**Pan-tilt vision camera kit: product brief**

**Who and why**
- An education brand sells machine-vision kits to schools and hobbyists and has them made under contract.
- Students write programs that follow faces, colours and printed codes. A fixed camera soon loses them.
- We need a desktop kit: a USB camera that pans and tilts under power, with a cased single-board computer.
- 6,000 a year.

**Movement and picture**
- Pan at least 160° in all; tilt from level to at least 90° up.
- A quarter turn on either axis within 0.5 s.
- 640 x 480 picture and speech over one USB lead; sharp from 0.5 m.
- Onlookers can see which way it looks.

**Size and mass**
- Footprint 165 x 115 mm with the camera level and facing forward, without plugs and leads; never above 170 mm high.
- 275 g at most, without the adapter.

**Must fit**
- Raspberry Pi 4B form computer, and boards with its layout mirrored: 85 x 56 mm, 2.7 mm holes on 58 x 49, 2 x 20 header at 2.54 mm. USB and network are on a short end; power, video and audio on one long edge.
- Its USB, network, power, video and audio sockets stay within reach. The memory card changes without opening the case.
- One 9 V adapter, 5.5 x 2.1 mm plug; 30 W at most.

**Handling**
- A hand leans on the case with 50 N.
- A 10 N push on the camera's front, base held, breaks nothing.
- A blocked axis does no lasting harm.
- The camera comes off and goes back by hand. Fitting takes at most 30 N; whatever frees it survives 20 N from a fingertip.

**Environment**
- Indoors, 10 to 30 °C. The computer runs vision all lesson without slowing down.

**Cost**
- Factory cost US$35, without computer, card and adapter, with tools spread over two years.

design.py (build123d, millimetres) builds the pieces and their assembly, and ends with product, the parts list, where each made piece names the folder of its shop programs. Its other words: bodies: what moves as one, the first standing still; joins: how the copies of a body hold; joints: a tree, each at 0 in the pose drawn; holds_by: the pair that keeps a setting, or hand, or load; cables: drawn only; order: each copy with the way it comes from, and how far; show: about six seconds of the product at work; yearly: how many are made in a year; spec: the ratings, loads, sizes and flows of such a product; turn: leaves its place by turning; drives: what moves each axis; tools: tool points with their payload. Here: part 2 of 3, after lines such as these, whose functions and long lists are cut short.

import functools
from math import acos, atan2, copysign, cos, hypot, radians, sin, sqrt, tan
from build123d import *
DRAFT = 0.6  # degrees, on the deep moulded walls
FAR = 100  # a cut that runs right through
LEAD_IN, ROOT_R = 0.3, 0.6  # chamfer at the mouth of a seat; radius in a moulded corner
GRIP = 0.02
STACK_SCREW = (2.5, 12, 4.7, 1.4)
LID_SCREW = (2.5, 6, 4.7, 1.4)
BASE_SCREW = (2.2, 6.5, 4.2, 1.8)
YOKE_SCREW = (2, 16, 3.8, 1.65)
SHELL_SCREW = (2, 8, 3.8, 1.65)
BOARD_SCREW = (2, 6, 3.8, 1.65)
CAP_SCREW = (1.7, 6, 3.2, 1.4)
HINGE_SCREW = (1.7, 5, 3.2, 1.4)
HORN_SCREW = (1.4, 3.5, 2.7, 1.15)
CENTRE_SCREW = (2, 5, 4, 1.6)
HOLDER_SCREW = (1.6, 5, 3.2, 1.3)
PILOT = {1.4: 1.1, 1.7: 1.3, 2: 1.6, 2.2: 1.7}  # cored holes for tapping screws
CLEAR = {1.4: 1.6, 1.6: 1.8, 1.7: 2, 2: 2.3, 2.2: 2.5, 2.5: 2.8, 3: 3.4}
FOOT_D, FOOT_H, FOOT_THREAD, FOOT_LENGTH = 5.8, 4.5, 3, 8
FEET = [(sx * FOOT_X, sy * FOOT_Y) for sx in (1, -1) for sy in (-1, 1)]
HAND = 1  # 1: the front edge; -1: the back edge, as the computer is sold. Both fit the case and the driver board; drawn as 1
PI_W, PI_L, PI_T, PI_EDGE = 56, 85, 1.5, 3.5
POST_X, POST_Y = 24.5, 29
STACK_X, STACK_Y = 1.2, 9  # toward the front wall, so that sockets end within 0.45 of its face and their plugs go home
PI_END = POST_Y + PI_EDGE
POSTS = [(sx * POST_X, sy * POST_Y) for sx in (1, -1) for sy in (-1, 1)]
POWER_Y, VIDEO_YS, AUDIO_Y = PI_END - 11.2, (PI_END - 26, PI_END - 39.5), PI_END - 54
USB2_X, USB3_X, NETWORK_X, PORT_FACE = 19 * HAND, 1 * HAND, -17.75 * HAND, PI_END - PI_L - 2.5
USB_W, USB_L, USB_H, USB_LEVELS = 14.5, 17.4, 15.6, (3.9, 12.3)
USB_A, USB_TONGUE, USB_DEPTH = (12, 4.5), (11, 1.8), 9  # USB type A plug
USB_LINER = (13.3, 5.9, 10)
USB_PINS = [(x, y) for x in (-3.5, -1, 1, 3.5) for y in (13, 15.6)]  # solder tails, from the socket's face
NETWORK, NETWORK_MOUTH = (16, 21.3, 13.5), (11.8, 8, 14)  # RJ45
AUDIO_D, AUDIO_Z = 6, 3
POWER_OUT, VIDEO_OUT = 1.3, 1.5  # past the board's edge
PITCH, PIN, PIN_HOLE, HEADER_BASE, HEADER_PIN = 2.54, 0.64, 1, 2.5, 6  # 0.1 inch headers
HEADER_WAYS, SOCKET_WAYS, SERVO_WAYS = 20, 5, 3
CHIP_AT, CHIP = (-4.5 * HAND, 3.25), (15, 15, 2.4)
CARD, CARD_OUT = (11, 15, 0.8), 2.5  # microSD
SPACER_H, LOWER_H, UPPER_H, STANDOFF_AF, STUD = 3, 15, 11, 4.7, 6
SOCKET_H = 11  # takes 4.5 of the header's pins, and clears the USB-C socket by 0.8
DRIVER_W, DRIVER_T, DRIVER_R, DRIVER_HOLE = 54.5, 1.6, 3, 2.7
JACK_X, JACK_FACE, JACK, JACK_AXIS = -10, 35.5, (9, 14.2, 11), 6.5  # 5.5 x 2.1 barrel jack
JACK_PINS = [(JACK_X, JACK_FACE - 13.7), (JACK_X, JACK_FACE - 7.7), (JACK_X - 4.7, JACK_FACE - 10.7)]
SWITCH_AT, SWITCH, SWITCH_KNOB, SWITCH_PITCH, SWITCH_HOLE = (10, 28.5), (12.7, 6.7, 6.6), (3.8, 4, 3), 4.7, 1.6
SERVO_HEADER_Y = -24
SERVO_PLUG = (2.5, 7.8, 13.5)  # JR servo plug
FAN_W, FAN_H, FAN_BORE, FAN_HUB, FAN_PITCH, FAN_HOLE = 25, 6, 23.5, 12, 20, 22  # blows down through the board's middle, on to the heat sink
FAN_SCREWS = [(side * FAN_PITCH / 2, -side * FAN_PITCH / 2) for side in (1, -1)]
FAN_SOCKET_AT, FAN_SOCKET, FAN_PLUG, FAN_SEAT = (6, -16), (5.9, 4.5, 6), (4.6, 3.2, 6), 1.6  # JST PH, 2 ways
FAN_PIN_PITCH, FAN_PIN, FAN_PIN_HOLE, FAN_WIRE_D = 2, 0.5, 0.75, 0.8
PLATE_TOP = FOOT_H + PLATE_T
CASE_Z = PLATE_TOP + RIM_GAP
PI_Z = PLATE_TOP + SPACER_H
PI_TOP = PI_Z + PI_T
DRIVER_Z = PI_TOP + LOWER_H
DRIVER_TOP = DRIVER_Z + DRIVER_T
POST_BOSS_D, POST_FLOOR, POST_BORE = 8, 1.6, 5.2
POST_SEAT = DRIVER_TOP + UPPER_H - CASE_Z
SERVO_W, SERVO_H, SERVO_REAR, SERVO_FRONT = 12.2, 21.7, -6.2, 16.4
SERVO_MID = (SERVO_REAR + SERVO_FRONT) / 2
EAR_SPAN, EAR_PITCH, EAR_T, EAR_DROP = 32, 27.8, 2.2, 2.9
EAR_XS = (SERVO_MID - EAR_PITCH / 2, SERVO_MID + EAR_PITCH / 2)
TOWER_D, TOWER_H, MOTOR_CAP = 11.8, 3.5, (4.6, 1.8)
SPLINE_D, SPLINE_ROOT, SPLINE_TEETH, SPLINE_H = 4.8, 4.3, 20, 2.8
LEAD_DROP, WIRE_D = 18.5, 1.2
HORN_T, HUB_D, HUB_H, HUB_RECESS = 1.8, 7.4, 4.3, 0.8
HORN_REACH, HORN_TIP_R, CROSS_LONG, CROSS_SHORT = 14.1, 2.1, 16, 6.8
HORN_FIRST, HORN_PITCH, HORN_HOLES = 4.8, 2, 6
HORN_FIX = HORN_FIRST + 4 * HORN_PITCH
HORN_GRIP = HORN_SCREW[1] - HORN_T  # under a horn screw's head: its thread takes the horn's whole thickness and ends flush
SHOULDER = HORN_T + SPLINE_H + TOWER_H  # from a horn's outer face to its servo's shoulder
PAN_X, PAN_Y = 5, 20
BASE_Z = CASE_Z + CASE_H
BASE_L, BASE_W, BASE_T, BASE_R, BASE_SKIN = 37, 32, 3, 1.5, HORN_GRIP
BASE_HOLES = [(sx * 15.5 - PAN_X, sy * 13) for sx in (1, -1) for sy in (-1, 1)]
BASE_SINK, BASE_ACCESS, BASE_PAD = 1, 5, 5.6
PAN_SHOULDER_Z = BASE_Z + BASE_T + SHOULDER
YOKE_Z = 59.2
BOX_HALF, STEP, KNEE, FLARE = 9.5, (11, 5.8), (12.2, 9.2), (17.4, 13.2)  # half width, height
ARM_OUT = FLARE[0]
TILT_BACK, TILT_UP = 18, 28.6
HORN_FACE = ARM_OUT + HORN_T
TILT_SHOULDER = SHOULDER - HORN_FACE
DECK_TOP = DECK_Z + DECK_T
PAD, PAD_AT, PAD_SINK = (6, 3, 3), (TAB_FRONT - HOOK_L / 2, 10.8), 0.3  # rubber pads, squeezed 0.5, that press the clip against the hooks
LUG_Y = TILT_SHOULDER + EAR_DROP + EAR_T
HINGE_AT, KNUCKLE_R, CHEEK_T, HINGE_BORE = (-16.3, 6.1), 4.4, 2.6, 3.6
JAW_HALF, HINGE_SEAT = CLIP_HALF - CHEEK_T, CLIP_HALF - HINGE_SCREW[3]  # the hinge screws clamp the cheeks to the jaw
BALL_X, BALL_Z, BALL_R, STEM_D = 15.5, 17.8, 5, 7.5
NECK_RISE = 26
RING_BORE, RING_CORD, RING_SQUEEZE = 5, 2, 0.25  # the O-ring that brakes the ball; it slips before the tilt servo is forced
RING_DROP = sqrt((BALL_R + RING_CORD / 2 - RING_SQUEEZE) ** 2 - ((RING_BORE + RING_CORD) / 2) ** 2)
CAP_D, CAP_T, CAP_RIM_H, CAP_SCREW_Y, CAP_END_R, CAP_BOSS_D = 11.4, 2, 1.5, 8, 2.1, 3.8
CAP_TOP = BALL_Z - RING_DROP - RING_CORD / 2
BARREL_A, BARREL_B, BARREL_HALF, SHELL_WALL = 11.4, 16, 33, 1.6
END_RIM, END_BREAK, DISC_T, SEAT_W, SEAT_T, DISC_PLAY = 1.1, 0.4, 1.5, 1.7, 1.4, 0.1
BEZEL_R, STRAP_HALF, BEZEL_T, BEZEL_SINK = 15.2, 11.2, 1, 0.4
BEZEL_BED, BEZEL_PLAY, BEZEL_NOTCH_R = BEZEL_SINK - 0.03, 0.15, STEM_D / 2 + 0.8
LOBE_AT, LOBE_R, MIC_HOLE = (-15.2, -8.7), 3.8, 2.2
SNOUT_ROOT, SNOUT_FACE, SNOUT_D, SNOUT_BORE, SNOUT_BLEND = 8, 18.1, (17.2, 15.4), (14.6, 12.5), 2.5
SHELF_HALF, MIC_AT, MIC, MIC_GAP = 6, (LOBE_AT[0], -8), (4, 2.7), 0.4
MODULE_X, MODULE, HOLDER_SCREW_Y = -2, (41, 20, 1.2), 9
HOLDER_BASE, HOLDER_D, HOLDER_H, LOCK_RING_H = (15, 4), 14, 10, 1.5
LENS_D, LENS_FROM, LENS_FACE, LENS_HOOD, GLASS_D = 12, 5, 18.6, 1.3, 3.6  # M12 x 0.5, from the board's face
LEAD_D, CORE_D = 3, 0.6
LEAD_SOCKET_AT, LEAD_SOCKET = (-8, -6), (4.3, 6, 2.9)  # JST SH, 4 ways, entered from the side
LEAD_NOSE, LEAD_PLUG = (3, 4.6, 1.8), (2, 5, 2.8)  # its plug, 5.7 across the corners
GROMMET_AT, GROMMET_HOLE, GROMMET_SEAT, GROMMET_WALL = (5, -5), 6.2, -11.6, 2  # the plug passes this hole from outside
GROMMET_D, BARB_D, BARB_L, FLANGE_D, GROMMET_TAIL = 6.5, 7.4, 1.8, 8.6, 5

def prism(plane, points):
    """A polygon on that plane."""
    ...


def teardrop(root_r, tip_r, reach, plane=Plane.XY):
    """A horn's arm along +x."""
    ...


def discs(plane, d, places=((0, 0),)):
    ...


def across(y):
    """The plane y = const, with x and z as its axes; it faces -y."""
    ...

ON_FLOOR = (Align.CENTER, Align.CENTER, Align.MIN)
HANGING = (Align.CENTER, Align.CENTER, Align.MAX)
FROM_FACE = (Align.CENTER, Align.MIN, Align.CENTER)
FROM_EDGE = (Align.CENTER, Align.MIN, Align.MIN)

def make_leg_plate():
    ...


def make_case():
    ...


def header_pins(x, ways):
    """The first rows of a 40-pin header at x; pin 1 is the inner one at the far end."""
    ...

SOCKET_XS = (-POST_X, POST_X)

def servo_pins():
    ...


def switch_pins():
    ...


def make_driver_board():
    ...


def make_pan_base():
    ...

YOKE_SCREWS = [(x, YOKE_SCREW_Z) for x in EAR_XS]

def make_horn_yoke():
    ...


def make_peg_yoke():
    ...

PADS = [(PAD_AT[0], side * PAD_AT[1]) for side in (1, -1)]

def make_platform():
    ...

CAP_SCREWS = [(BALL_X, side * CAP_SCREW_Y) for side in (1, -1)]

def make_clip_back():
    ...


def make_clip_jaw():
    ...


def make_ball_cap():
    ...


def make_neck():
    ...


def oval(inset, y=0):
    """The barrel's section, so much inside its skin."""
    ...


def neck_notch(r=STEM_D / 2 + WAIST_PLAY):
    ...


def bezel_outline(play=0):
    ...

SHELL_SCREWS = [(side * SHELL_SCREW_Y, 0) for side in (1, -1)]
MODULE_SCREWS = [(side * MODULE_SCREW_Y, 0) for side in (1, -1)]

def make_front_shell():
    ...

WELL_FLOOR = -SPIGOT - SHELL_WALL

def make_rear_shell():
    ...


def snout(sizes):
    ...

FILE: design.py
def make_bezel():
    with BuildPart() as bezel:
        extrude(bezel_outline(), BARREL_A + 1, taper=DRAFT)
        extrude(oval(BEZEL_SINK - BEZEL_T), FAR, both=True, mode=Mode.INTERSECT)
        add(snout(SNOUT_D))
        fillet([e for e in bezel.edges() if abs(hypot((e @ 0.5).Y, (e @ 0.5).Z) - SNOUT_D[0] / 2) < 0.6 and (e @ 0.5).X < BARREL_A + 1], SNOUT_BLEND)
        add(snout(SNOUT_BORE), mode=Mode.SUBTRACT)
        extrude(oval(BEZEL_BED), FAR, both=True, mode=Mode.SUBTRACT)
        add(neck_notch(BEZEL_NOTCH_R), mode=Mode.SUBTRACT)
        extrude(discs(Plane.YZ, MIC_HOLE, [LOBE_AT]), FAR, mode=Mode.SUBTRACT)
    return bezel.part


def make_end_disc():
    with BuildPart() as disc:
        with BuildSketch():
            Ellipse(BARREL_A - END_RIM - DISC_PLAY, BARREL_B - END_RIM - DISC_PLAY)
        extrude(amount=DISC_T)
        # Skirt that centres it
        inset = END_RIM + SEAT_W + DISC_PLAY
        with BuildSketch():
            Ellipse(BARREL_A - inset, BARREL_B - inset)
            Ellipse(BARREL_A - inset - 1, BARREL_B - inset - 1, mode=Mode.SUBTRACT)
        extrude(amount=-SEAT_T)
        chamfer(disc.faces().sort_by(Axis.Z)[0].outer_wire().edges(), LEAD_IN)
    return disc.part


# ---------------------------------------------------------------- bought: servos and horns


def spline(plane, play=0):
    radii = (SPLINE_D / 2 + play, SPLINE_ROOT / 2 + play)
    step = radians(180 / SPLINE_TEETH)
    return prism(plane, [(radii[k % 2] * cos(k * step), radii[k % 2] * sin(k * step)) for k in range(2 * SPLINE_TEETH)])


def make_servo_case():
    with BuildPart() as servo:
        with Locations((SERVO_MID, 0)):
            Box(SERVO_FRONT - SERVO_REAR, SERVO_W, SERVO_H, align=HANGING)
        with Locations((SERVO_FRONT - MOTOR_CAP[0] / 2, 0)):
            Box(MOTOR_CAP[0], SERVO_W, MOTOR_CAP[1], align=ON_FLOOR)
        fillet(servo.edges().filter_by(Axis.Z), 0.5)
        with BuildSketch(Plane.XY.offset(-EAR_DROP)):
            with Locations((SERVO_MID, 0)):
                RectangleRounded(EAR_SPAN, SERVO_W, 0.6)
            with Locations(*[(x, 0) for x in EAR_XS]):
                Circle(CLEAR[2] / 2, mode=Mode.SUBTRACT)
        extrude(amount=-EAR_T)
        with BuildSketch():
            Circle(TOWER_D / 2)
            with Locations((TOWER_D / 2, 0)):
                Circle(2.7)
        extrude(amount=TOWER_H)
        # Bush and room for the output gear; the lead's outlet
        Cylinder(SPLINE_D / 2 + 0.13, TOWER_H, align=ON_FLOOR, mode=Mode.SUBTRACT)
        Cylinder(TOWER_D / 2 - 1, TOWER_H - 1, align=ON_FLOOR, mode=Mode.SUBTRACT)
        with Locations((SERVO_REAR, 0, -LEAD_DROP)):
            Box(2, 3 * WIRE_D + 0.6, WIRE_D + 0.4, mode=Mode.SUBTRACT)
    return servo.part


def make_servo_output():
    with BuildPart() as output:
        with Locations((0, 0, 0.03)):
            Cylinder(TOWER_D / 2 - 1.3, TOWER_H - 1.06, align=ON_FLOOR)
            Cylinder(SPLINE_D / 2 + 0.1, TOWER_H, align=ON_FLOOR)
        extrude(spline(Plane.XY.offset(TOWER_H)), SPLINE_H, dir=(0, 0, 1))
        with Locations((0, 0, TOWER_H + SPLINE_H)):
            Hole(CENTRE_SCREW[0] / 2, 4.5)
    return output.part


def horn(arms):
    """A servo horn; each arm is its angle, its reach and its radius at the hub."""
    with BuildPart() as part:
        for angle, reach, root in arms:
            plane = Plane.XY.rotated((0, 0, angle))
            extrude(teardrop(root, HORN_TIP_R, reach, plane), HORN_T, dir=(0, 0, 1))
        Cylinder(HUB_D / 2, HUB_H, align=ON_FLOOR)
        for angle, reach, _ in arms:
            with Locations(Rot(Z=angle)), Locations(*[(r, 0) for k in range(HORN_HOLES) if (r := HORN_FIRST + k * HORN_PITCH) < reach + 1]):
                Hole(PILOT[1.4] / 2)
        extrude(spline(Plane.XY.offset(HORN_T), 0.01), HUB_H, dir=(0, 0, 1), mode=Mode.SUBTRACT)
        Cylinder(SPLINE_D / 2, HUB_RECESS, align=ON_FLOOR, mode=Mode.SUBTRACT)
        Hole(CLEAR[2] / 2)
    return part.part


def make_single_horn():
    return horn([(0, HORN_REACH, HUB_D / 2)])


def make_cross_horn():
    return horn([(0, CROSS_SHORT, 2.6), (90, CROSS_LONG, 3.4), (180, CROSS_SHORT, 2.6), (270, CROSS_LONG, 3.4)])


# ---------------------------------------------------------------- bought: computer and connectors


def make_computer_board():
    with BuildPart() as board:
        with BuildSketch():
            with Locations((0, PI_END - PI_L / 2)):
                RectangleRounded(PI_W, PI_L, DRIVER_R)
            with Locations(*POSTS):
                Circle(DRIVER_HOLE / 2, mode=Mode.SUBTRACT)
            with Locations((USB2_X, PORT_FACE), (USB3_X, PORT_FACE)), Locations(*USB_PINS):
                Circle(PIN_HOLE / 2, mode=Mode.SUBTRACT)
        extrude(amount=PI_T)
        # Processor, memory, radio, network and USB chips, camera and display sockets
        with Locations((*CHIP_AT, PI_T)):
            Box(*CHIP, align=ON_FLOOR)
        chips = [((-4.5, -12.5), (14.5, 10, 1)), ((-14.5, 20), (13, 10.5, 1.6)), ((-10, -26.5), (6, 6, 1)),
                 ((4, -27), (8, 8, 1)), ((16.5, -14), (22, 2.5, 5.5)), ((0, 28.5), (22, 2.5, 5.5))]
        for (x, y), size in chips:
            with Locations((x * HAND, y, PI_T)):
                Box(*size, align=ON_FLOOR)
        # Card holder underneath
        with Locations((0, PI_END - 7.5)):
            Box(CARD[0] + 1.4, 12, CARD[2] + 0.7, align=HANGING)
        with Locations((0, PI_END + CARD_OUT - CARD[1] / 2, -0.3)):
            Box(CARD[0] - GRIP, CARD[1], CARD[2], align=HANGING, mode=Mode.SUBTRACT)
    return board.part


def make_memory_card():
    with BuildPart() as card:
        with BuildSketch():
            RectangleRounded(*CARD[:2], 0.8)
        extrude(amount=-CARD[2])
    return card.part


def make_heat_sink():
    with BuildPart() as sink:
        Box(14, 14, 6, align=ON_FLOOR)
        with Locations((0, 0, 1.5)), GridLocations(1, 2.6, 1, 5):
            Box(14, 1.6, 6, align=ON_FLOOR, mode=Mode.SUBTRACT)
    return sink.part


def make_usb_stack():
    with BuildPart() as stack:
        Box(USB_W, USB_L, USB_H + 0.4, align=FROM_EDGE)
        fillet(stack.edges().filter_by(Axis.Y), 0.6)
        with Locations(*[(0, 0, z) for z in USB_LEVELS]):
            Box(USB_LINER[0], USB_LINER[2], USB_LINER[1], align=FROM_FACE, mode=Mode.SUBTRACT)
        with Locations(*USB_PINS):
            Box(PIN, PIN, PI_T + 1.5, align=HANGING)
    return stack.part


TONGUE_UP = 0.9


def make_usb_insert():
    with BuildPart() as insert:
        Box(USB_LINER[0], USB_LINER[2], USB_LINER[1], align=FROM_FACE)
        Box(USB_A[0], USB_DEPTH, USB_A[1] - GRIP, align=FROM_FACE, mode=Mode.SUBTRACT)
        with Locations((0, 0.5, TONGUE_UP)):
            Box(USB_TONGUE[0], USB_DEPTH, USB_TONGUE[1], align=FROM_FACE)
    return insert.part


def make_network_socket():
    with BuildPart() as socket:
        Box(*NETWORK, align=FROM_EDGE)
        with Locations((0, 0, 0.6)):
            Box(NETWORK[0] - 1.2, NETWORK_MOUTH[2] + 1, NETWORK_MOUTH[1] + 2.6, align=FROM_EDGE, mode=Mode.SUBTRACT)
        # Frames round its two lamps
        with Locations(*[(side * 5.4, 0, 0.6) for side in (1, -1)]):
            Box(4, 0.4, 2.6, align=FROM_EDGE)
        with Locations(*[(side * 5.6, 0, 0.8) for side in (1, -1)]):
            Box(3, 0.4, 1.7, align=FROM_EDGE, mode=Mode.SUBTRACT)
    return socket.part


def make_network_insert():
    with BuildPart() as insert:
        with Locations((0, 0.4, 0.6)):
            Box(NETWORK[0] - 1.2, NETWORK_MOUTH[2] + 0.6, NETWORK_MOUTH[1] + 2.6, align=FROM_EDGE)
        with Locations((0, 0, 3.6)):
            Box(NETWORK_MOUTH[0], NETWORK_MOUTH[2], NETWORK_MOUTH[1] - 1, align=FROM_EDGE, mode=Mode.SUBTRACT)
        with Locations((0, 0, 1.2)):
            Box(6, NETWORK_MOUTH[2], 3, align=FROM_EDGE, mode=Mode.SUBTRACT)
    return insert.part


def edge_socket(w, h, corner, out):
    """A small shielded socket at the board's edge, its mouth toward +x."""
    with BuildPart() as socket:
        with BuildSketch(Plane.YZ.offset(out)), Locations((0, h / 2)):
            RectangleRounded(w, h, corner)
        extrude(amount=-7.5)
        with BuildSketch(Plane.YZ.offset(out)), Locations((0, h / 2)):
            RectangleRounded(w - 0.6, h - 0.6, corner - 0.3)
            Rectangle(w - 2.4, 0.7, mode=Mode.SUBTRACT)
        extrude(amount=-5.5, mode=Mode.SUBTRACT)
    return socket.part


def make_power_socket():  # USB-C
    return edge_socket(8.9, 3.2, 1.3, POWER_OUT)


def make_video_socket():  # micro HDMI
    return edge_socket(6.5, 3, 0.6, VIDEO_OUT)


def make_audio_socket():  # 3.5 mm jack
    with BuildPart() as socket:
        Box(12.5, 7, 2 * AUDIO_Z, align=(Align.MAX, Align.CENTER, Align.MIN))
        extrude(discs(Plane.YZ, AUDIO_D - 0.2, [(0, AUDIO_Z)]), 2.5)
        extrude(discs(Plane.YZ.offset(2.5), 3.6, [(0, AUDIO_Z)]), -14, mode=Mode.SUBTRACT)
    return socket.part


def make_pin_header():
    with BuildPart() as header:
        Box(2 * PITCH, HEADER_WAYS * PITCH, HEADER_BASE, align=ON_FLOOR)
        with Locations(*header_pins(0, HEADER_WAYS)):
            Box(PIN, PIN, HEADER_BASE + HEADER_PIN, align=ON_FLOOR)
    return header.part


TAIL = DRIVER_T + 1


def make_stacking_socket():
    with BuildPart() as socket:
        with Locations((0, (HEADER_WAYS - SOCKET_WAYS) * PITCH / 2)):
            Box(2 * PITCH, SOCKET_WAYS * PITCH, SOCKET_H, align=HANGING)
        with Locations(*header_pins(0, SOCKET_WAYS)):
            Box(PIN, PIN, TAIL, align=ON_FLOOR)
        with Locations((0, 0, -SOCKET_H)), Locations(*header_pins(0, SOCKET_WAYS)):
            Box(PIN, PIN, HEADER_PIN + 0.5, align=ON_FLOOR, mode=Mode.SUBTRACT)
    return socket.part


def plug_section(x=0, y=0):
    """A servo plug seen from its end: two corners of one side are bevelled, as its key."""
    t, w, key = SERVO_PLUG[0] / 2, SERVO_PLUG[1] / 2, 0.7
    return [(x + u, y + v) for u, v in ((-t, -w), (t - key, -w), (t, key - w), (t, w - key), (t - key, w), (-t, w))]


def make_servo_header():
    with BuildPart() as header:
        with Locations((0, SERVO_HEADER_Y)):
            Box(2 * PITCH + 2, SERVO_PLUG[1] + 2, HEADER_BASE + HEADER_PIN + 0.5, align=ON_FLOOR)
        for side in (1, -1):
            extrude(prism(Plane.XY.offset(HEADER_BASE), plug_section(side * PITCH / 2, SERVO_HEADER_Y)), FAR, mode=Mode.SUBTRACT)
        with Locations((0, SERVO_HEADER_Y, HEADER_BASE)):
            Box(0.2, SERVO_PLUG[1] - 1.4, FAR, align=ON_FLOOR, mode=Mode.SUBTRACT)
        with Locations((0, 0, -TAIL)), Locations(*servo_pins()):
            Box(PIN, PIN, TAIL + HEADER_BASE + HEADER_PIN, align=ON_FLOOR)
    return header.part


def make_servo_plug():
    with BuildPart() as plug:
        extrude(prism(Plane.XY, plug_section()), SERVO_PLUG[2])
        with GridLocations(1, PITCH, 1, SERVO_WAYS):
            Box(PIN - GRIP, PIN - GRIP, HEADER_PIN + 0.5, align=ON_FLOOR, mode=Mode.SUBTRACT)
        with Locations((0, 0, SERVO_PLUG[2])), GridLocations(1, PITCH, 1, SERVO_WAYS):
            Box(1.6, 1.6, 2, align=HANGING, mode=Mode.SUBTRACT)
    return plug.part


def make_supply_jack():
    with BuildPart() as jack:
        with Locations((JACK_X, JACK_FACE)):
            Box(*JACK, align=(Align.CENTER, Align.MAX, Align.MIN))
        with BuildSketch(across(JACK_FACE)), Locations((JACK_X, JACK_AXIS)):
            Circle(3.1)
            Circle(1, mode=Mode.SUBTRACT)
        extrude(amount=10, mode=Mode.SUBTRACT)
        for place, size in zip(JACK_PINS, ((2.3, 0.5), (2.3, 0.5), (0.5, 2.3))):
            with Locations((*place, 1)):
                Box(*size, TAIL + 1, align=HANGING)
    return jack.part


def make_power_switch():
    with BuildPart() as switch:
        with Locations(SWITCH_AT):
            Box(*SWITCH, align=ON_FLOOR)
        with Locations((SWITCH_AT[0] + 2, SWITCH_AT[1] + SWITCH[1] / 2, SWITCH[2] / 2)):
            Box(*SWITCH_KNOB, align=FROM_FACE)
        with Locations(*switch_pins()):
            Box(1.3, 0.7, TAIL, align=HANGING)
    return switch.part


def make_fan():
    with BuildPart() as fan:
        with BuildSketch():
            RectangleRounded(FAN_W, FAN_W, 2)
            Circle(FAN_BORE / 2, mode=Mode.SUBTRACT)
            with GridLocations(FAN_PITCH, FAN_PITCH, 2, 2):
                Circle(CLEAR[2.5] / 2, mode=Mode.SUBTRACT)
        extrude(amount=FAN_H)
        Cylinder(FAN_HUB / 2, FAN_H - 0.4, align=ON_FLOOR)
        # Three struts on the outlet's side, and five blades
        with PolarLocations((FAN_HUB + FAN_BORE) / 4, 3, 90):
            Box((FAN_BORE - FAN_HUB) / 2 + 1, 1.4, 0.8, align=ON_FLOOR)
        with Locations((0, 0, FAN_H / 2 + 0.3)), PolarLocations((FAN_HUB + FAN_BORE) / 4 - 1, 5):
            Box((FAN_BORE - FAN_HUB) / 2, 6, 0.5, rotation=(35, 0, 0))
    return fan.part


def fan_plug_section():
    """The fan's plug seen from its end, with the rib that keys it."""
    with BuildSketch() as section:
        Rectangle(*FAN_PLUG[:2])
        with Locations((0, FAN_PLUG[1] / 2)):
            Rectangle(1.6, FAN_SOCKET[1] - FAN_PLUG[1])
    return section.sketch


def make_fan_socket():
    with BuildPart() as socket:
        Box(*FAN_SOCKET, align=ON_FLOOR)
        with BuildSketch(Plane.XY.offset(FAN_SEAT)):
            add(fan_plug_section())
        extrude(amount=FAR, mode=Mode.SUBTRACT)
        with Locations((0, 0, -TAIL)), GridLocations(FAN_PIN_PITCH, 1, 2, 1):
            Box(FAN_PIN, FAN_PIN, TAIL + FAN_SOCKET[2] - 1, align=ON_FLOOR)
    return socket.part


def make_fan_plug():
    with BuildPart() as plug:
        extrude(fan_plug_section(), FAN_PLUG[2])
        with GridLocations(FAN_PIN_PITCH, 1, 2, 1):
            Box(FAN_PIN - GRIP, FAN_PIN - GRIP, FAN_SOCKET[2] - FAN_SEAT, align=ON_FLOOR, mode=Mode.SUBTRACT)
    return plug.part


# Sections of the USB plug's grip: distance from the socket, width, height, droop
PLUG_ROWS = [(0.6, 15, 7.2, 0), (8, 15.2, 7.6, 1), (20, 14, 8, 3.4), (27, 10, 7.4, 4.8), (31, 7, 6.4, 5.6)]
PLUG_TAIL = (38, 6.8)


def make_usb_plug():
    with BuildPart() as plug:
        for y, w, h, droop in PLUG_ROWS:
            with BuildSketch(across(-y)), Locations((0, -droop)):
                RectangleRounded(w, h, 2.4)
        loft(ruled=True)
        # Ribbed strain relief
        root, _, _, droop = PLUG_ROWS[-1]
        for k, d in enumerate((4.6, 6, 4.2, 5.4, 3.8, 4.6, 3.8)):
            extrude(discs(across(-root - k), d, [(0, -droop - (PLUG_TAIL[1] - droop) * k / 6)]), 1)
        with Locations((0, -1, 0)):
            Box(USB_A[0], USB_DEPTH + 1, USB_A[1], align=FROM_FACE)
        with Locations((0, 0, TONGUE_UP)):
            Box(USB_TONGUE[0] + 0.2, USB_DEPTH, USB_TONGUE[1] + 0.1, align=FROM_FACE, mode=Mode.SUBTRACT)
    return plug.part


# ---------------------------------------------------------------- bought: camera module, along z from the board's face


LEAD_MOUTH = (LEAD_SOCKET_AT[0] + LEAD_SOCKET[0] / 2, LEAD_SOCKET_AT[1], -MODULE[2] - LEAD_SOCKET[2] / 2)
NOSE_UP = 0.2  # the plug's nose is off its middle, as its key


def make_camera_board():
    with BuildPart() as board:
        with BuildSketch():
            RectangleRounded(*MODULE[:2], 2)
            with Locations(*MODULE_SCREWS):
                Circle(CLEAR[2] / 2, mode=Mode.SUBTRACT)
            with GridLocations(2 * HOLDER_SCREW_Y, 1, 2, 1):
                Circle(CLEAR[1.6] / 2, mode=Mode.SUBTRACT)
        extrude(amount=-MODULE[2])
        # Sensor in front; controller, memory and the lead's socket behind
        Box(6, 6, 0.9, align=ON_FLOOR)
        for at, size in (((-1, 3), (6, 6, 0.9)), ((-12, 6), (5, 4, 1.4)), (LEAD_SOCKET_AT, LEAD_SOCKET)):
            with Locations((*at, -MODULE[2])):
                Box(*size, align=HANGING)
        with Locations(LEAD_MOUTH), Locations((0, 0, NOSE_UP)):
            Box(LEAD_NOSE[0], LEAD_NOSE[1] - GRIP, LEAD_NOSE[2], align=(Align.MAX, Align.CENTER, Align.CENTER), mode=Mode.SUBTRACT)
    return board.part


def make_camera_plug():
    with BuildPart() as plug:
        Box(*LEAD_PLUG, align=(Align.MIN, Align.CENTER, Align.CENTER))
        with Locations((0, 0, NOSE_UP)):
            Box(*LEAD_NOSE, align=(Align.MAX, Align.CENTER, Align.CENTER))
    return plug.part


def make_lens_holder():
    with BuildPart() as holder:
        with BuildSketch():
            RectangleRounded(HOLDER_BASE[0], HOLDER_BASE[0], 1)
            SlotCenterToCenter(2 * HOLDER_SCREW_Y, 4)
        extrude(amount=HOLDER_BASE[1])
        Cylinder(HOLDER_D / 2, HOLDER_H, align=ON_FLOOR)
        Hole(LENS_D / 2)
        with GridLocations(2 * HOLDER_SCREW_Y, 1, 2, 1):
            Hole(HOLDER_SCREW[0] / 2)
    return holder.part


def make_lens():
    with BuildPart() as lens:
        with Locations((0, 0, LENS_FROM)):
            Cylinder(LENS_D / 2, LENS_FACE + LENS_HOOD - LENS_FROM, align=ON_FLOOR)
        with Locations((0, 0, LENS_FACE)):
            Cone(LENS_D / 2 - 1.2, LENS_D / 2 - 0.4, LENS_HOOD, align=ON_FLOOR, mode=Mode.SUBTRACT)
        Hole(GLASS_D / 2)
    return lens.part


def make_lock_ring():
    with BuildPart() as ring:
        Cylinder(HOLDER_D / 2, LOCK_RING_H, align=ON_FLOOR)
        Hole(LENS_D / 2)
    return ring.part


def make_lens_glass():
    with BuildPart() as glass:
        with Locations((0, 0, LENS_FROM)):
            Cylinder(GLASS_D / 2, LENS_FACE - LENS_FROM + 0.3, align=ON_FLOOR)
        fillet(glass.edges().sort_by(Axis.Z)[-1], 0.5)
    return glass.part


def make_microphone():
    with BuildPart() as capsule:
        Cylinder(MIC[0] / 2, MIC[1], align=ON_FLOOR)
        with Locations((0, 0, MIC[1])):
            Hole(0.5, 0.4)
    return capsule.part


def make_grommet():
    with BuildPart() as grommet:
        # From the inside out: barb, neck, flange and a tapered tail
        section = [(LEAD_D, GROMMET_WALL + BARB_L), (GROMMET_HOLE - 1, GROMMET_WALL + BARB_L), (BARB_D, GROMMET_WALL + 0.4), (BARB_D, GROMMET_WALL),
                   (GROMMET_D, GROMMET_WALL), (GROMMET_D, 0), (FLANGE_D, 0), (FLANGE_D, -1), (GROMMET_D, -1), (LEAD_D + 1, -GROMMET_TAIL), (LEAD_D, -GROMMET_TAIL)]
        revolve(prism(Plane.XZ, [(d / 2, z) for d, z in section]), Axis.Z)
    return grommet.part


# ---------------------------------------------------------------- bought: fasteners


def screw(d, length, head_d, head_h, point=0, socket=False):
    """A pan or button head screw, with a cross recess or a hexagon socket."""
    tip = (0.2 * d, point) if point else (0.76 * d, 0.12 * d)
    with BuildPart() as part:
        with BuildSketch(Plane.XZ):
            with BuildLine():
                rim = (head_d / 2, head_h * (0.2 if socket else 0.45))
                crown = (head_d * (0.27 if socket else 0.31), head_h)
                Polyline(crown, (0, head_h), (0, -length), (tip[0] / 2, -length), (d / 2, tip[1] - length), (d / 2, 0), (head_d / 2, 0), rim)
                RadiusArc(rim, crown, -head_d / 3)
            make_face()
        revolve(axis=Axis.Z)
        with BuildSketch(Plane.XY.offset(head_h)):
            if socket:
                RegularPolygon(0.3 * d, 6, major_radius=False)
            else:
                Rectangle(0.55 * head_d, 0.13 * head_d)
                Rectangle(0.13 * head_d, 0.55 * head_d)
        extrude(amount=-0.65 * head_h, mode=Mode.SUBTRACT)
    return part.part


def tapping(size):
    return screw(*size, point=0.8 * size[0])


def make_foot():
    with BuildPart() as foot:
        Cylinder(FOOT_D / 2, FOOT_H, align=ON_FLOOR)
        fillet(foot.edges().sort_by(Axis.Z)[-1], 1)
        Cylinder(FOOT_THREAD / 2, FOOT_LENGTH, align=HANGING)
        chamfer(foot.edges().sort_by(Axis.Z)[0], 0.3)
        with BuildSketch(Plane.XY.offset(FOOT_H)):
            RegularPolygon(1.25, 6, major_radius=False)
        extrude(amount=-2, mode=Mode.SUBTRACT)
    return foot.part


def hex_nut(d, flats, high):
    r, corner = flats / 2, 0.6 * flats
    with BuildPart() as nut:
        with BuildSketch():
            RegularPolygon(r, 6, major_radius=False)
        extrude(amount=high)
        revolve(prism(Plane.XZ, [(d / 2, 0), (r, 0), (corner, 0.35), (corner, high - 0.35), (r, high), (d / 2, high)]), Axis.Z, mode=Mode.INTERSECT)
    return nut.part


def make_foot_nut():
    return hex_nut(FOOT_THREAD, 5.5, 2.4)


def make_fan_nut():
    return hex_nut(2.5, 5, 2)


def standoff(high):
    with BuildPart() as post:
        with BuildSketch():
            RegularPolygon(STANDOFF_AF / 2, 6, major_radius=False)
        extrude(amount=high)
    return post.part


def make_spacer():
    with BuildPart() as spacer:
        add(standoff(SPACER_H))
        Hole(1.25)
    return spacer.part


def make_lower_standoff():
    with BuildPart() as post:
        add(standoff(LOWER_H))
        Cylinder(1.25, LOWER_H + STUD, align=ON_FLOOR)
        Cylinder(1.25, STUD + 1, align=ON_FLOOR, mode=Mode.SUBTRACT)
    return post.part


def make_upper_standoff():
    with BuildPart() as post:
        add(standoff(UPPER_H))
        Hole(1.25)
    return post.part


def make_clip_pad():
    with BuildPart() as pad:
        Box(*PAD, align=ON_FLOOR)
    return pad.part


def make_friction_ring():
    with BuildPart() as ring:
        Torus((RING_BORE + RING_CORD) / 2, RING_CORD / 2)
    return ring.part


# ---------------------------------------------------------------- places

UP_SIDE_DOWN, TO_NEAR, TO_FAR, TO_REAR = Rot(X=180), Rot(X=90), Rot(X=-90), Rot(Y=-90)  # where a piece's +z points
STACK = Pos(STACK_X, STACK_Y)
PI = STACK * Pos(Z=PI_TOP)
EDGE_SOCKETS = [PI * Pos(HAND * PI_W / 2, y) * Rot(Z=90 - 90 * HAND) for y in (POWER_Y, *VIDEO_YS, AUDIO_Y)]
DRIVER = STACK * Pos(Z=DRIVER_TOP)
FAN_PLUG_PLACE = DRIVER * Pos(*FAN_SOCKET_AT, FAN_SEAT)
PAN = Pos(PAN_X, PAN_Y)
YOKE = PAN * Pos(Z=YOKE_Z)
HEAD = YOKE * Pos(-TILT_BACK, 0, TILT_UP)
BALL = HEAD * Pos(BALL_X, 0, BALL_Z)
CAMERA = BALL * Pos(Z=NECK_RISE)
PAN_SERVO = PAN * Pos(Z=PAN_SHOULDER_Z) * UP_SIDE_DOWN
TILT_SERVO = HEAD * Pos(Y=TILT_SHOULDER) * TO_NEAR
OPTICS = CAMERA * Plane.YZ.offset(MODULE_X).location
CAMERA_PLUG = OPTICS * Pos(*LEAD_MOUTH)
USB_PLUG = PI * Pos(USB3_X, PORT_FACE, USB_LEVELS[1])
SERVO_PLUGS = [DRIVER * Pos(side * PITCH / 2, SERVO_HEADER_Y, HEADER_BASE) for side in (1, -1)]


def at(place, *point):
    return [round(v, 2) for v in (place * Pos(*point)).position]


if __name__ == "__main__":
    foot, nut, spacer, lower, upper = make_foot(), make_foot_nut(), make_spacer(), make_lower_standoff(), make_upper_standoff()
    servo, output, servo_plug = make_servo_case(), make_servo_output(), make_servo_plug()
    usb_stack, usb_insert, video, disc = make_usb_stack(), make_usb_insert(), make_video_socket(), make_end_disc()
    stack_screw, lid_screw, centre_screw = screw(*STACK_SCREW, socket=True), screw(*LID_SCREW, socket=True), screw(*CENTRE_SCREW)
    base_screw, yoke_screw, long_screw, board_screw = map(tapping, (BASE_SCREW, YOKE_SCREW, SHELL_SCREW, BOARD_SCREW))
    cap_screw, hinge_screw, horn_screw, holder_screw = tapping(CAP_SCREW), tapping(HINGE_SCREW), screw(*HORN_SCREW), screw(*HOLDER_SCREW)
    pad, socket, fan_nut = make_clip_pad(), make_stacking_socket(), make_fan_nut()
    assembly = Compound(children=[
        Pos(Z=FOOT_H) * make_leg_plate(),  # Leg plate-1
        *[Pos(x, y, FOOT_H) * UP_SIDE_DOWN * foot for x, y in FEET],  # Foot
        *[Pos(x, y, PLATE_TOP) * nut for x, y in FEET],  # Foot nut
        *[STACK * Pos(x, y, FOOT_H) * UP_SIDE_DOWN * stack_screw for x, y in POSTS],  # Stack screw
        *[STACK * Pos(x, y, PLATE_TOP) * spacer for x, y in POSTS],  # Spacer
        STACK * Pos(Z=PI_Z) * make_computer_board(),  # Computer board-1
        *[PI * Pos(x, PORT_FACE) * usb_stack for x in (USB2_X, USB3_X)],  # USB stack
        *[PI * Pos(USB2_X, PORT_FACE, z) * usb_insert for z in USB_LEVELS],  # USB2 insert
        *[PI * Pos(USB3_X, PORT_FACE, z) * usb_insert for z in USB_LEVELS],  # USB3 insert
        PI * Pos(NETWORK_X, PORT_FACE) * make_network_socket(),  # Network socket-1
        PI * Pos(NETWORK_X, PORT_FACE) * make_network_insert(),  # Network insert-1
        EDGE_SOCKETS[0] * make_power_socket(),  # Power socket-1
        *[place * video for place in EDGE_SOCKETS[1:3]],  # Video socket
        EDGE_SOCKETS[3] * make_audio_socket(),  # Audio socket-1
        PI * Pos(-HAND * POST_X) * make_pin_header(),  # Pin header-1
        PI * Pos(*CHIP_AT, CHIP[2]) * make_heat_sink(),  # Heat sink-1
        STACK * Pos(0, PI_END + CARD_OUT - CARD[1] / 2, PI_Z - 0.3) * make_memory_card(),  # Memory card-1
        *[PI * Pos(x, y) * lower for x, y in POSTS],  # Lower standoff

        STACK * Pos(Z=DRIVER_Z) * make_driver_board(),  # Driver board-1
        *[STACK * Pos(x, 0, DRIVER_Z) * socket for x in SOCKET_XS],  # Stacking socket
        DRIVER * make_servo_header(),  # Servo header-1
        DRIVER * make_supply_jack(),  # Supply jack-1
        DRIVER * make_power_switch(),  # Power switch-1
        DRIVER * make_fan(),  # Fan-1
        *[STACK * Pos(x, y, DRIVER_Z) * UP_SIDE_DOWN * stack_screw for x, y in FAN_SCREWS],  # Fan screw
        *[DRIVER * Pos(x, y, FAN_H) * fan_nut for x, y in FAN_SCREWS],  # Fan nut
        DRIVER * Pos(*FAN_SOCKET_AT) * make_fan_socket(),  # Fan socket-1
        FAN_PLUG_PLACE * make_fan_plug(),  # Fan plug-1
        *[DRIVER * Pos(x, y) * upper for x, y in POSTS],  # Upper standoff
        Pos(Z=CASE_Z) * make_case(),  # Case-1
        *[STACK * Pos(x, y, CASE_Z + POST_SEAT + POST_FLOOR) * lid_screw for x, y in POSTS],  # Lid screw
        *[place * servo_plug for place in SERVO_PLUGS],  # Servo plug
        USB_PLUG * make_usb_plug(),  # USB plug-1
        PAN * Pos(Z=BASE_Z) * make_pan_base(),  # Pan base-1
        *[PAN * Pos(x, y, BASE_Z + BASE_T - BASE_SINK) * base_screw for x, y in BASE_HOLES],  # Base screw
        PAN * Pos(Z=BASE_Z + BASE_T) * make_cross_horn(),  # Cross horn-1
        *[PAN * Rot(Z=90 * k) * Pos(CROSS_SHORT, 0, BASE_Z + BASE_T - BASE_SKIN) * UP_SIDE_DOWN * horn_screw for k in range(4)],  # Cross horn screw
        *[place * servo for place in (PAN_SERVO, TILT_SERVO)],  # Servo case
        *[place * output for place in (PAN_SERVO, TILT_SERVO)],  # Servo output
        *[place * Pos(Z=SHOULDER - HUB_RECESS) * centre_screw for place in (PAN_SERVO, TILT_SERVO)],  # Centre screw
        YOKE * make_horn_yoke(),  # Horn yoke-1
        YOKE * make_peg_yoke(),  # Peg yoke-1
        *[YOKE * Pos(x, BOX_HALF, z) * TO_FAR * yoke_screw for x, z in YOKE_SCREWS],  # Yoke screw
        HEAD * Pos(Y=-HORN_FACE) * TO_FAR * make_single_horn(),  # Single horn-1
        HEAD * Pos(HORN_FIX, HORN_GRIP - ARM_OUT) * TO_FAR * horn_screw,  # Horn screw-1
        HEAD * make_platform(),  # Platform-1
        *[HEAD * Pos(x, LUG_Y - EAR_T) * TO_NEAR * long_screw for x in EAR_XS],  # Servo screw
        *[HEAD * Pos(x, y, DECK_TOP - PAD_SINK) * pad for x, y in PADS],  # Clip pad
        HEAD * make_clip_back(),  # Clip back-1
        HEAD * make_clip_jaw(),  # Clip jaw-1
        *[HEAD * Pos(HINGE_AT[0], side * HINGE_SEAT, HINGE_AT[1]) * turn * hinge_screw for side, turn in ((-1, TO_NEAR), (1, TO_FAR))],  # Hinge screw
        HEAD * Pos(BALL_X, 0, CAP_TOP - CAP_T) * make_ball_cap(),  # Ball cap-1
        BALL * Pos(Z=-RING_DROP) * make_friction_ring(),  # Friction ring-1
        *[HEAD * Pos(x, y, CAP_TOP - CAP_T) * UP_SIDE_DOWN * cap_screw for x, y in CAP_SCREWS],  # Cap screw
        BALL * make_neck(),  # Neck-1
        CAMERA * make_front_shell(),  # Front shell-1
        CAMERA * make_rear_shell(),  # Rear shell-1
        *[CAMERA * Pos(WELL_FLOOR, y, z) * TO_REAR * long_screw for y, z in SHELL_SCREWS],  # Shell screw
        CAMERA * make_bezel(),  # Bezel-1
        *[CAMERA * Pos(Y=side * (BARREL_HALF - DISC_T)) * turn * disc for side, turn in ((-1, TO_NEAR), (1, TO_FAR))],  # End disc
        OPTICS * make_camera_board(),  # Camera board-1
        OPTICS * make_lens_holder(),  # Lens holder-1
        *[OPTICS * Pos(side * HOLDER_SCREW_Y, 0, -MODULE[2]) * UP_SIDE_DOWN * holder_screw for side in (1, -1)],  # Holder screw
        OPTICS * make_lens(),  # Lens-1
        OPTICS * Pos(Z=HOLDER_H) * make_lock_ring(),  # Lock ring-1
        OPTICS * make_lens_glass(),  # Lens glass-1
        OPTICS * Pos(*MIC_AT) * make_microphone(),  # Microphone-1
        *[OPTICS * Pos(y, z, -MODULE[2]) * UP_SIDE_DOWN * board_screw for y, z in MODULE_SCREWS],  # Board screw
        CAMERA_PLUG * make_camera_plug(),  # Camera plug-1
        CAMERA * Pos(GROMMET_SEAT, *GROMMET_AT) * Rot(Y=90) * make_grommet(),  # Grommet-1
    ])


X, Y, Z, BACK, NEAR, DOWN = [1, 0, 0], [0, 1, 0], [0, 0, 1], [-1, 0, 0], [0, -1, 0], [0, 0, -1]


def copies(name, count):
    return [f"{name}-{k + 1}" for k in range(count)]


def moulded(folder, finish="black plastic"):
    return {"folder": folder, "material": "ABS", "finish": finish}


def bought(name, material, finish, grams, **more):
    return {"bought": name, "material": material, "finish": finish, "grams": grams, **more}


def tapping_screw(size, **more):
    return {"bought": f"TAPPING {size[0]}x{size[1]}", **more}


def thread(male, d, pitch, z0, z1, x=0):
    return {"male": male, "d": d, "pitch": pitch, "from": [x, 0, z0], "to": [x, 0, z1]}


def cable(d, finish, points):
    """A cable through (body, point) or (body, point, direction); elsewhere it heads from the point before to the one after."""
    through = []
    for k, (body, point, *way) in enumerate(points):
        ahead = Vector(*way[0]) if way else Vector(*points[k + 1][1]) - Vector(*points[k - 1][1])
        through.append([body, list(point), [round(v, 3) for v in ahead.normalized()]])
    return {"d": d, "finish": finish, "through": through}


# The spiral wrap hangs free on the leads, from behind the head to the lid; its points are given to the nearer body
WRAP_START = [("head", (-33, 43, 108), (-0.5, -0.65, 0.55)), ("head", (-42, 24, 112.8), (-0.3, -0.92, -0.24))]
WRAP_BEND = [("base", (-52, -29, 84.5), (-0.02, -0.7, -0.71))]
WRAP_END = [*(("base", p) for p in [(-47, -40, 67), (-41.5, -40.5, 57.5), (-34, -38.5, 52.5), (-23, -34, 51.5), (-13, -27, 52.5)]),
            ("base", (-1.5, -16, 54), (0.7, 0.7, -0.05))]
WRAP_D = 5.6
RISER = [("head", (-23, 53, 96)), ("head", (-27, 51, 103))]  # both servo leads, beside the head
WIRES = ("#5a3420 plastic", "#c0281e plastic", "#e89018 plastic")  # ground, supply, signal


def shifted(points, by):
    return [(body, [round(v, 2) for v in Vector(*point) + by], *way) for body, point, *way in points]


def servo_lead(servo, body, way_out, plug, side):
    """The three wires of a servo's lead."""
    wires = []
    for k, finish in zip((1, 0, -1), WIRES):
        start = [(body, at(servo, SERVO_REAR + out, k * WIRE_D, -LEAD_DROP), BACK) for out in (0.8, -1.5)]
        bundle = shifted([*way_out, *RISER, *WRAP_START, *WRAP_BEND, *WRAP_END], Vector(0.5, 0.5, 0) * side + Vector(0.5, -0.5, 1) * k)
        end = [("base", at(plug, 2, k * PITCH + 1.5, SERVO_PLUG[2] + 5), (-0.2, -0.2, -1)), ("base", at(plug, 0, k * PITCH, SERVO_PLUG[2]), DOWN),
               ("base", at(plug, 0, k * PITCH, SERVO_PLUG[2] - 1.5), DOWN)]
        wires.append(cable(WIRE_D, finish, [*start, *bundle, *end]))
    return wires


def fan_lead():
    """The fan's two wires, from its frame over to their plug."""
    wires = []
    for side, finish in ((-1, "#c0281e plastic"), (1, "black plastic")):
        start = [("base", at(DRIVER, -6 + side * FAN_WIRE_D / 2, -FAN_W / 2, 2), NEAR), ("base", at(DRIVER, -4.5, FAN_SOCKET_AT[1] - 0.5 + side * FAN_WIRE_D / 2, 6), (0.4, 0, 1))]
        end = [("base", at(FAN_PLUG_PLACE, side * FAN_PIN_PITCH / 2 - 3, side * FAN_WIRE_D / 2, FAN_PLUG[2] + 3), X),
               ("base", at(FAN_PLUG_PLACE, side * FAN_PIN_PITCH / 2, 0, FAN_PLUG[2]), DOWN)]
        wires.append(cable(FAN_WIRE_D, finish, [*start, *end]))
    return wires


LEAD_END = GROMMET_SEAT + GROMMET_WALL + BARB_L  # of its sheath, in the barrel


def camera_cores():
    """The camera lead's four cores, from their plug to the sheath."""
    ways = zip((-1.5, -0.5, 0.5, 1.5), ("#c0281e plastic", "white plastic", "green plastic", "black plastic"))
    return [cable(CORE_D, finish, [("camera", at(CAMERA_PLUG, LEAD_PLUG[0], way, 0), Y),
                                   ("camera", at(CAMERA, LEAD_END + 3, GROMMET_AT[0] - 3, GROMMET_AT[1] + way * CORE_D), Y),
                                   ("camera", at(CAMERA, LEAD_END, GROMMET_AT[0], GROMMET_AT[1] + way * CORE_D), BACK)]) for way, finish in ways]


def camera_lead():
    start = [("camera", at(CAMERA, x, *GROMMET_AT), BACK) for x in (LEAD_END, GROMMET_SEAT - GROMMET_TAIL)]
    wrapped = shifted([("head", (-25, 29, 118), (-0.85, 0.05, -0.5)), ("head", (-42.5, 21, 112), (-0.3, -0.9, -0.3)), *WRAP_BEND], Vector(-0.5, 0, 0.5))
    hanging = [("base", p) for p in [(-51, -41.5, 77), (-48, -51.5, 69), (-40, -67, 54), (-30, -83.5, 37), (-17, -95, 26.5), (-6, -100, 20)]]
    end = [("base", at(USB_PLUG, 0, -PLUG_TAIL[0] - out, -PLUG_TAIL[1] - out / 6), (0, 1, 0.15)) for out in (8, 0)]
    return cable(LEAD_D, "black rubber", [*start, *wrapped, *hanging, *end])


# As sold (HAND = -1) the computer stands on the same four screws, its header enters Stacking socket-2 (J4), which is wired like Stacking socket-1 (J1),
#   and its edge sockets face the back wall's openings. The idle socket hangs free, and the idle openings let the fan's air out
COMPUTER = "single-board computer, Raspberry Pi 4B form, 5 V 3 A"
SERVO = "micro servo 9 g with stall protection, 4.8 to 6 V 1 A, 261:1 spur gears, 0.16 N m"
LENS = "fixed-focus board lens M12 x 0.5, 3.6 mm f/2.8"  # locked at 0.65 m, it is sharp from 0.33 m on
FAN = "fan 25 x 25 x 6, 5 V 0.5 W, 4 m3/h"
BLUNT_SCREW = bought("blunt thread-forming screw for plastics 1.4 x 3.5", "steel", "zinc steel", 0.07, threads=[thread(True, HORN_SCREW[0], -0.45, 0, -HORN_SCREW[1])])
COMPUTER_PARTS = ["Computer board-1", *copies("USB stack", 2), *copies("USB2 insert", 2), *copies("USB3 insert", 2), "Network socket-1", "Network insert-1",
                  "Power socket-1", *copies("Video socket", 2), "Audio socket-1", "Pin header-1"]
DRIVER_PARTS = [*copies("Stacking socket", 2), "Servo header-1", "Supply jack-1", "Power switch-1", "Fan socket-1"]


def put(names, way=None, travel=25):
    names = [names] if isinstance(names, str) else names
    return {"put": names, "from": way, "travel": travel} if way else {"put": names}


product = {
    "name": "Pan-tilt vision camera kit",
    "yearly": 6000,
    "pieces": {
        "Leg plate": {"folder": "leg_plate", "material": "acrylic", "finish": "black plastic"},
        "Case": moulded("case", "#2e2e30 plastic"),
        "Pan base": moulded("pan_base"),
        "Horn yoke": moulded("horn_yoke"),
        "Peg yoke": moulded("peg_yoke"),
        "Platform": moulded("platform"),
        "Clip back": moulded("clip_back"),
        "Clip jaw": moulded("clip_jaw"),
        "Ball cap": moulded("ball_cap"),
        "Neck": moulded("neck"),
        "Front shell": moulded("front_shell"),
        "Rear shell": moulded("rear_shell"),
        "Bezel": moulded("bezel", "#d8d8dc paint"),
        "End disc": moulded("end_disc", "#b4b4b8 paint"),
        "Driver board": {"folder": "driver_board", "material": "FR4", "finish": "green plastic"},
        "Servo case": bought(SERVO, "ABS", "#26262a plastic", 8.5),
        "Servo output": bought(SERVO, "acetal (POM)", "white plastic", 0.5, threads=[thread(False, 2, 0.4, TOWER_H + SPLINE_H, TOWER_H + SPLINE_H - 4.5)]),
        "Cross horn": bought("cross servo horn, 20 teeth", "PA6", "white plastic", 0.5),
        "Single horn": bought("single-arm servo horn, 20 teeth", "PA6", "white plastic", 0.3),
        "Computer board": bought(COMPUTER, "FR4", "#3c9a64 plastic", 24),
        "USB stack": bought(COMPUTER, "steel", "zinc steel", 4),
        "USB2 insert": bought(COMPUTER, "PBT", "black plastic", 0.5),
        "USB3 insert": bought(COMPUTER, "PBT", "#2c90e0 plastic", 0.5),
        "Network socket": bought(COMPUTER, "steel", "zinc steel", 4),
        "Network insert": bought(COMPUTER, "PBT", "black plastic", 1),
        "Power socket": bought(COMPUTER, "steel", "zinc steel", 0.8),
        "Video socket": bought(COMPUTER, "steel", "zinc steel", 0.5),
        "Audio socket": bought(COMPUTER, "PBT", "black plastic", 1),
        "Pin header": bought(COMPUTER, "PBT", "black plastic", 4),
        "Heat sink": bought("self-adhesive heat sink 14 x 14 x 6", "aluminium 6063-T6", "aluminium", 1.8),
        "Memory card": bought("microSD card 32 GB", "ABS", "black plastic", 0.3),
        "Stacking socket": bought("tall pin socket 2 x 5, 2.54 mm, 3 A a pin", "PBT", "black plastic", 1),
        "Servo header": bought("shrouded servo header 2 x 3, 2.54 mm, 3 A a pin", "PBT", "black plastic", 0.7),
        "Supply jack": bought("barrel jack 5.5 x 2.1 for boards, 24 V 5 A", "PBT", "black plastic", 1.5),
        "Power switch": bought("right-angle slide switch SS-12D11, 30 V 5 A", "PBT", "black plastic", 1.5),
        "Fan": bought(FAN, "PBT", "black plastic", 5),
        "Fan socket": bought("board header JST PH, 2 ways, 2 A", "PA6", "white plastic", 0.2),
        "Fan plug": bought("keyed plug JST PH, 2 ways, on a 40 mm lead", "PA6", "white plastic", 0.2),
        "Servo plug": bought("keyed servo plug, 3 ways, with its 300 mm lead", "PA6", "white plastic", 2.5),
        "USB plug": bought("USB type A plug, moulded on its 300 mm lead", "PVC", "black rubber", 10),
        "Grommet": bought("snap-in strain relief grommet, moulded on the 3 mm USB lead", "rubber", "black rubber", 0.3),
        "Camera plug": bought("keyed plug JST SH, 4 ways, crimped on the USB lead", "PA6", "white plastic", 0.05),
        "Camera board": bought("USB camera module 640 x 480, 5 V 0.5 W", "FR4", "green plastic", 3),
        "Microphone": bought("electret microphone capsule 4 x 2.7", "aluminium", "aluminium", 0.2),
        "Lens holder": bought("lens holder M12 x 0.5, 18 mm hole pitch", "PC", "black plastic", 1,
                              threads=[thread(False, LENS_D, 0.5, HOLDER_H, HOLDER_BASE[1]),
                                       *(thread(False, 1.6, 0.35, 0, HOLDER_BASE[1], side * HOLDER_SCREW_Y) for side in (1, -1))]),
        "Lens": bought(LENS, "PC", "black plastic", 2, threads=[thread(True, LENS_D, 0.5, LENS_FROM, LENS_FACE - 3)]),
        "Lock ring": bought("lens lock ring M12 x 0.5", "aluminium", "black paint", 0.2, threads=[thread(False, LENS_D, 0.5, 0, LOCK_RING_H)]),
        "Lens glass": bought(LENS, "glass", "clear", 0.4),
        "Clip pad": bought("self-adhesive rubber pad 6 x 3 x 3, 40 Shore A", "rubber", "black rubber", 0.1),
        "Friction ring": {"bought": f"ORING {RING_BORE}x{RING_CORD}"},
        "Foot": bought("high cylinder head screw M3 x 8", "steel", "zinc steel", 1.2, threads=[thread(True, FOOT_THREAD, 0.5, 0, -FOOT_LENGTH)]),
        "Foot nut": {"bought": "ISO4032 M3"},
        "Spacer": bought("threaded nylon hexagon spacer M2.5 x 3", "PA6", "black plastic", 0.05, threads=[thread(False, 2.5, 0.45, 0, SPACER_H)]),
        "Lower standoff": bought("hexagon standoff M2.5 x 15, male and female", "brass", "brass", 2.3,
                                 threads=[thread(False, 2.5, 0.45, 0, STUD + 1), thread(True, 2.5, 0.45, LOWER_H, LOWER_H + STUD)]),
        "Upper standoff": bought("hexagon standoff M2.5 x 11, female", "brass", "brass", 1.3, threads=[thread(False, 2.5, 0.45, 0, UPPER_H)]),
        "Stack screw": {"bought": "ISO7380 M2.5x12", "finish": "zinc steel"},
        "Fan screw": {"bought": "ISO7380 M2.5x12", "finish": "zinc steel"},
        "Fan nut": {"bought": "ISO4032 M2.5"},
        "Lid screw": {"bought": "ISO7380 M2.5x6", "finish": "zinc steel"},
        "Centre screw": {"bought": "ISO7045 M2x5", "finish": "blackened steel"},
        "Holder screw": {"bought": "ISO7045 M1.6x5"},
        "Base screw": tapping_screw(BASE_SCREW, finish="blackened steel"),
        "Yoke screw": tapping_screw(YOKE_SCREW),
        "Servo screw": tapping_screw(SHELL_SCREW, finish="blackened steel"),
        "Shell screw": tapping_screw(SHELL_SCREW, finish="blackened steel"),
        "Board screw": tapping_screw(BOARD_SCREW),
        "Cap screw": tapping_screw(CAP_SCREW),
        "Hinge screw": tapping_screw(HINGE_SCREW, finish="blackened steel"),
        "Cross horn screw": BLUNT_SCREW,
        "Horn screw": BLUNT_SCREW,
    },
    "bodies": {
        "base": ["Leg plate-1", "Case-1", "Pan base-1", "Cross horn-1", "Servo output-1", "Centre screw-1"],
        "yoke": ["Horn yoke-1", "Peg yoke-1", *copies("Yoke screw", 2), "Servo case-1", "Single horn-1", "Horn screw-1", "Servo output-2", "Centre screw-2"],
        # The clip is the camera's foot here: its two hinge screws clamp the jaw shut, and the pads press it against the hooks
        "head": ["Platform-1", *copies("Clip pad", 2), "Servo case-2", *copies("Servo screw", 2), "Clip back-1", "Clip jaw-1", *copies("Hinge screw", 2), "Ball cap-1", "Friction ring-1",
                 *copies("Cap screw", 2)],
        "camera": ["Neck-1", "Front shell-1", "Rear shell-1", *copies("Shell screw", 2), "Bezel-1", *copies("End disc", 2), "Camera board-1", "Microphone-1",
                   "Lens holder-1", *copies("Holder screw", 2), "Lens-1", "Lens glass-1", "Lock ring-1", *copies("Board screw", 2), "Camera plug-1", "Grommet-1"],
    },
    "joins": [
        *([part, "Driver board-1", "solder"] for part in DRIVER_PARTS),
        ["Microphone-1", "Camera board-1", "solder"],
        # Inside the computer and the lens, as sold; the sockets' shells are folded round their inserts
        *([part, "Computer board-1", "solder"] for part in COMPUTER_PARTS[1:] if "insert" not in part),
        *([insert, f"USB stack-{k}", "press"] for k, kind in ((1, "USB2"), (2, "USB3")) for insert in copies(f"{kind} insert", 2)),
        ["Network insert-1", "Network socket-1", "press"],
        ["Lens glass-1", "Lens-1", "press"],
        # Self-adhesive
        ["Heat sink-1", "Computer board-1", "glue"],
        *([pad, "Platform-1", "glue"] for pad in copies("Clip pad", 2)),
        # Card and plugs are held by their contact springs and pull out by hand
        ["Memory card-1", "Computer board-1", "press"],
        *([plug, "Servo header-1", "press"] for plug in copies("Servo plug", 2)),
        ["USB plug-1", "USB3 insert-2", "press"],
        ["Fan plug-1", "Fan socket-1", "press"],
        ["Camera plug-1", "Camera board-1", "press"],
        # The yoke screws press the crush ribs on to the servo, which comes free when they are undone
        *([half, "Servo case-1", "press"] for half in ("Horn yoke-1", "Peg yoke-1")),
        ["Clip back-1", "Platform-1", "snap"],
        # Solvent cement, on the front shell only, so that the rear shell comes off
        ["Neck-1", "Front shell-1", "glue"],
        ["Bezel-1", "Front shell-1", "glue"],
        *([disc, "Front shell-1", "glue"] for disc in copies("End disc", 2)),
        ["Grommet-1", "Rear shell-1", "press"],
    ],
    "joints": [
        # Pan is the servo's whole travel. Tilt is the controller's limit: lower down, the front lug would meet the pan servo
        {"name": "pan", "type": "hinge", "on": "base", "moves": "yoke", "at": at(PAN_SERVO, 0, 0, TOWER_H), "axis": Z, "range": [-90, 90]},
        {"name": "tilt", "type": "hinge", "on": "yoke", "moves": "head", "at": at(HEAD, 0, 0, 0), "axis": NEAR, "range": [-4, 100]},
        # The stem meets the dome's mouth at 8.5 degrees; the ball could turn all round, and only the lead limits it
        {"name": "neck", "type": "ball", "on": "head", "moves": "camera", "at": at(BALL, 0, 0, 0), "axis": Z,
         "range": {"tilt": [-8, 8], "lean": [-8, 8], "turn": [-90, 90]}, "holds_by": ["Friction ring-1", "Neck-1"]},
    ],
    # Each servo's output stands still and its case turns. Peak is the stall torque; the speed is without load
    "drives": [
        {"joint": "pan", "by": ["Servo output-1", "Servo case-1"], "rated": 0.05, "peak": 0.16, "speed": 500, "brake": False},
        {"joint": "tilt", "by": ["Servo output-2", "Servo case-2"], "rated": 0.05, "peak": 0.16, "speed": 500, "brake": False},
    ],
    "tools": [{"on": "Lens-1", "at": at(CAMERA, SNOUT_FACE, 0, 0), "payload_kg": 0.03}],  # the camera is the only load; 30 g more is allowed for its lead's pull
    # Rails: 9 V 4 A from the adapter, by the supply jack, a 5 A resettable fuse, transistor Q1, which blocks a reversed supply, and the power switch;
    #   5 V 3 A for the computer from converter U1, by ideal diode Q2 and a stacking socket (pins 2 and 4), so a USB-C supply can't feed the driver board;
    #   5 V 2.1 A for the servos and the fan from converter U2 (3 A), with 1000 uF; 3.3 V for the pulse generator from U4.
    #   With all at their peak that is 26 W out and 3.3 A in.
    # Pan servo (1 A at stall): output 0 of pulse generator U3, servo header pins 2, 4, 6, lead in the spiral wrap.
    # Tilt servo (1 A at stall): output 1 of U3, servo header pins 1, 3, 5, lead in the spiral wrap.
    # Each servo's potentiometer is read by its own board. U3 takes I2C from the computer (pins 3 and 5).
    # Camera and microphone: 5 V 0.1 A and data from the upper USB 3 socket, by the black lead, which ends in the camera plug.
    # Fan (0.1 A): the servos' rail, by the fan socket and its own lead.
    # There is no brake or stop button: the power switch cuts the servos, whatever feeds the computer.
    "cables": [
        *servo_lead(PAN_SERVO, "yoke", [("yoke", p) for p in [(-10.5, 21, 72), (-13, 30, 63), (-16, 44, 66), (-20, 52, 80)]], SERVO_PLUGS[0], 1),
        *servo_lead(TILT_SERVO, "head", [("head", p) for p in [(-26, 34, 88), (-24, 47, 89)]], SERVO_PLUGS[1], -1),
        cable(WRAP_D, "clear", [*WRAP_START, *WRAP_BEND, *WRAP_END]),
        camera_lead(), *camera_cores(), *fan_lead(),
    ],
    "order": [
        # The stack is built in the open: the spacers fix the four screws in the plate as studs, and each board is guided down on studs
        put("Leg plate-1"), put(copies("Foot", 4), DOWN), put(copies("Foot nut", 4), Z), put(copies("Stack screw", 4), DOWN), put(copies("Spacer", 4), Z),
        {"group": "computer", "steps": [put(COMPUTER_PARTS), put("Heat sink-1", Z), put("Memory card-1", Y)]},
        put("@computer", Z), put(copies("Lower standoff", 4), Z),
        {"group": "driver", "steps": [
            put("Driver board-1"), put(DRIVER_PARTS[:2], DOWN), put(DRIVER_PARTS[2:], Z),
            put("Fan-1", Z), put(copies("Fan screw", 2), DOWN), put(copies("Fan nut", 2), Z), put("Fan plug-1", Z)]},
        put("@driver", Z), put(copies("Upper standoff", 4), Z),
        # Each servo is powered and held at mid-travel (pan 0, tilt 48) while it goes into its horn, and then turned to 0.
        # What is left of a tooth's 18 degrees is measured at the last test and stored as its zero; the limits count from there
        {"group": "foot", "steps": [put("Pan base-1"), put("Cross horn-1", Z), put(copies("Cross horn screw", 4), DOWN)]},
        {"group": "cover", "steps": [put("Case-1"), put("@foot", Z), put(copies("Base screw", 4), Z), put(["Servo case-1", "Servo output-1"], Z), put("Centre screw-1", DOWN, 55)]},
        put("@cover", Z, 40), put(copies("Lid screw", 4), Z),
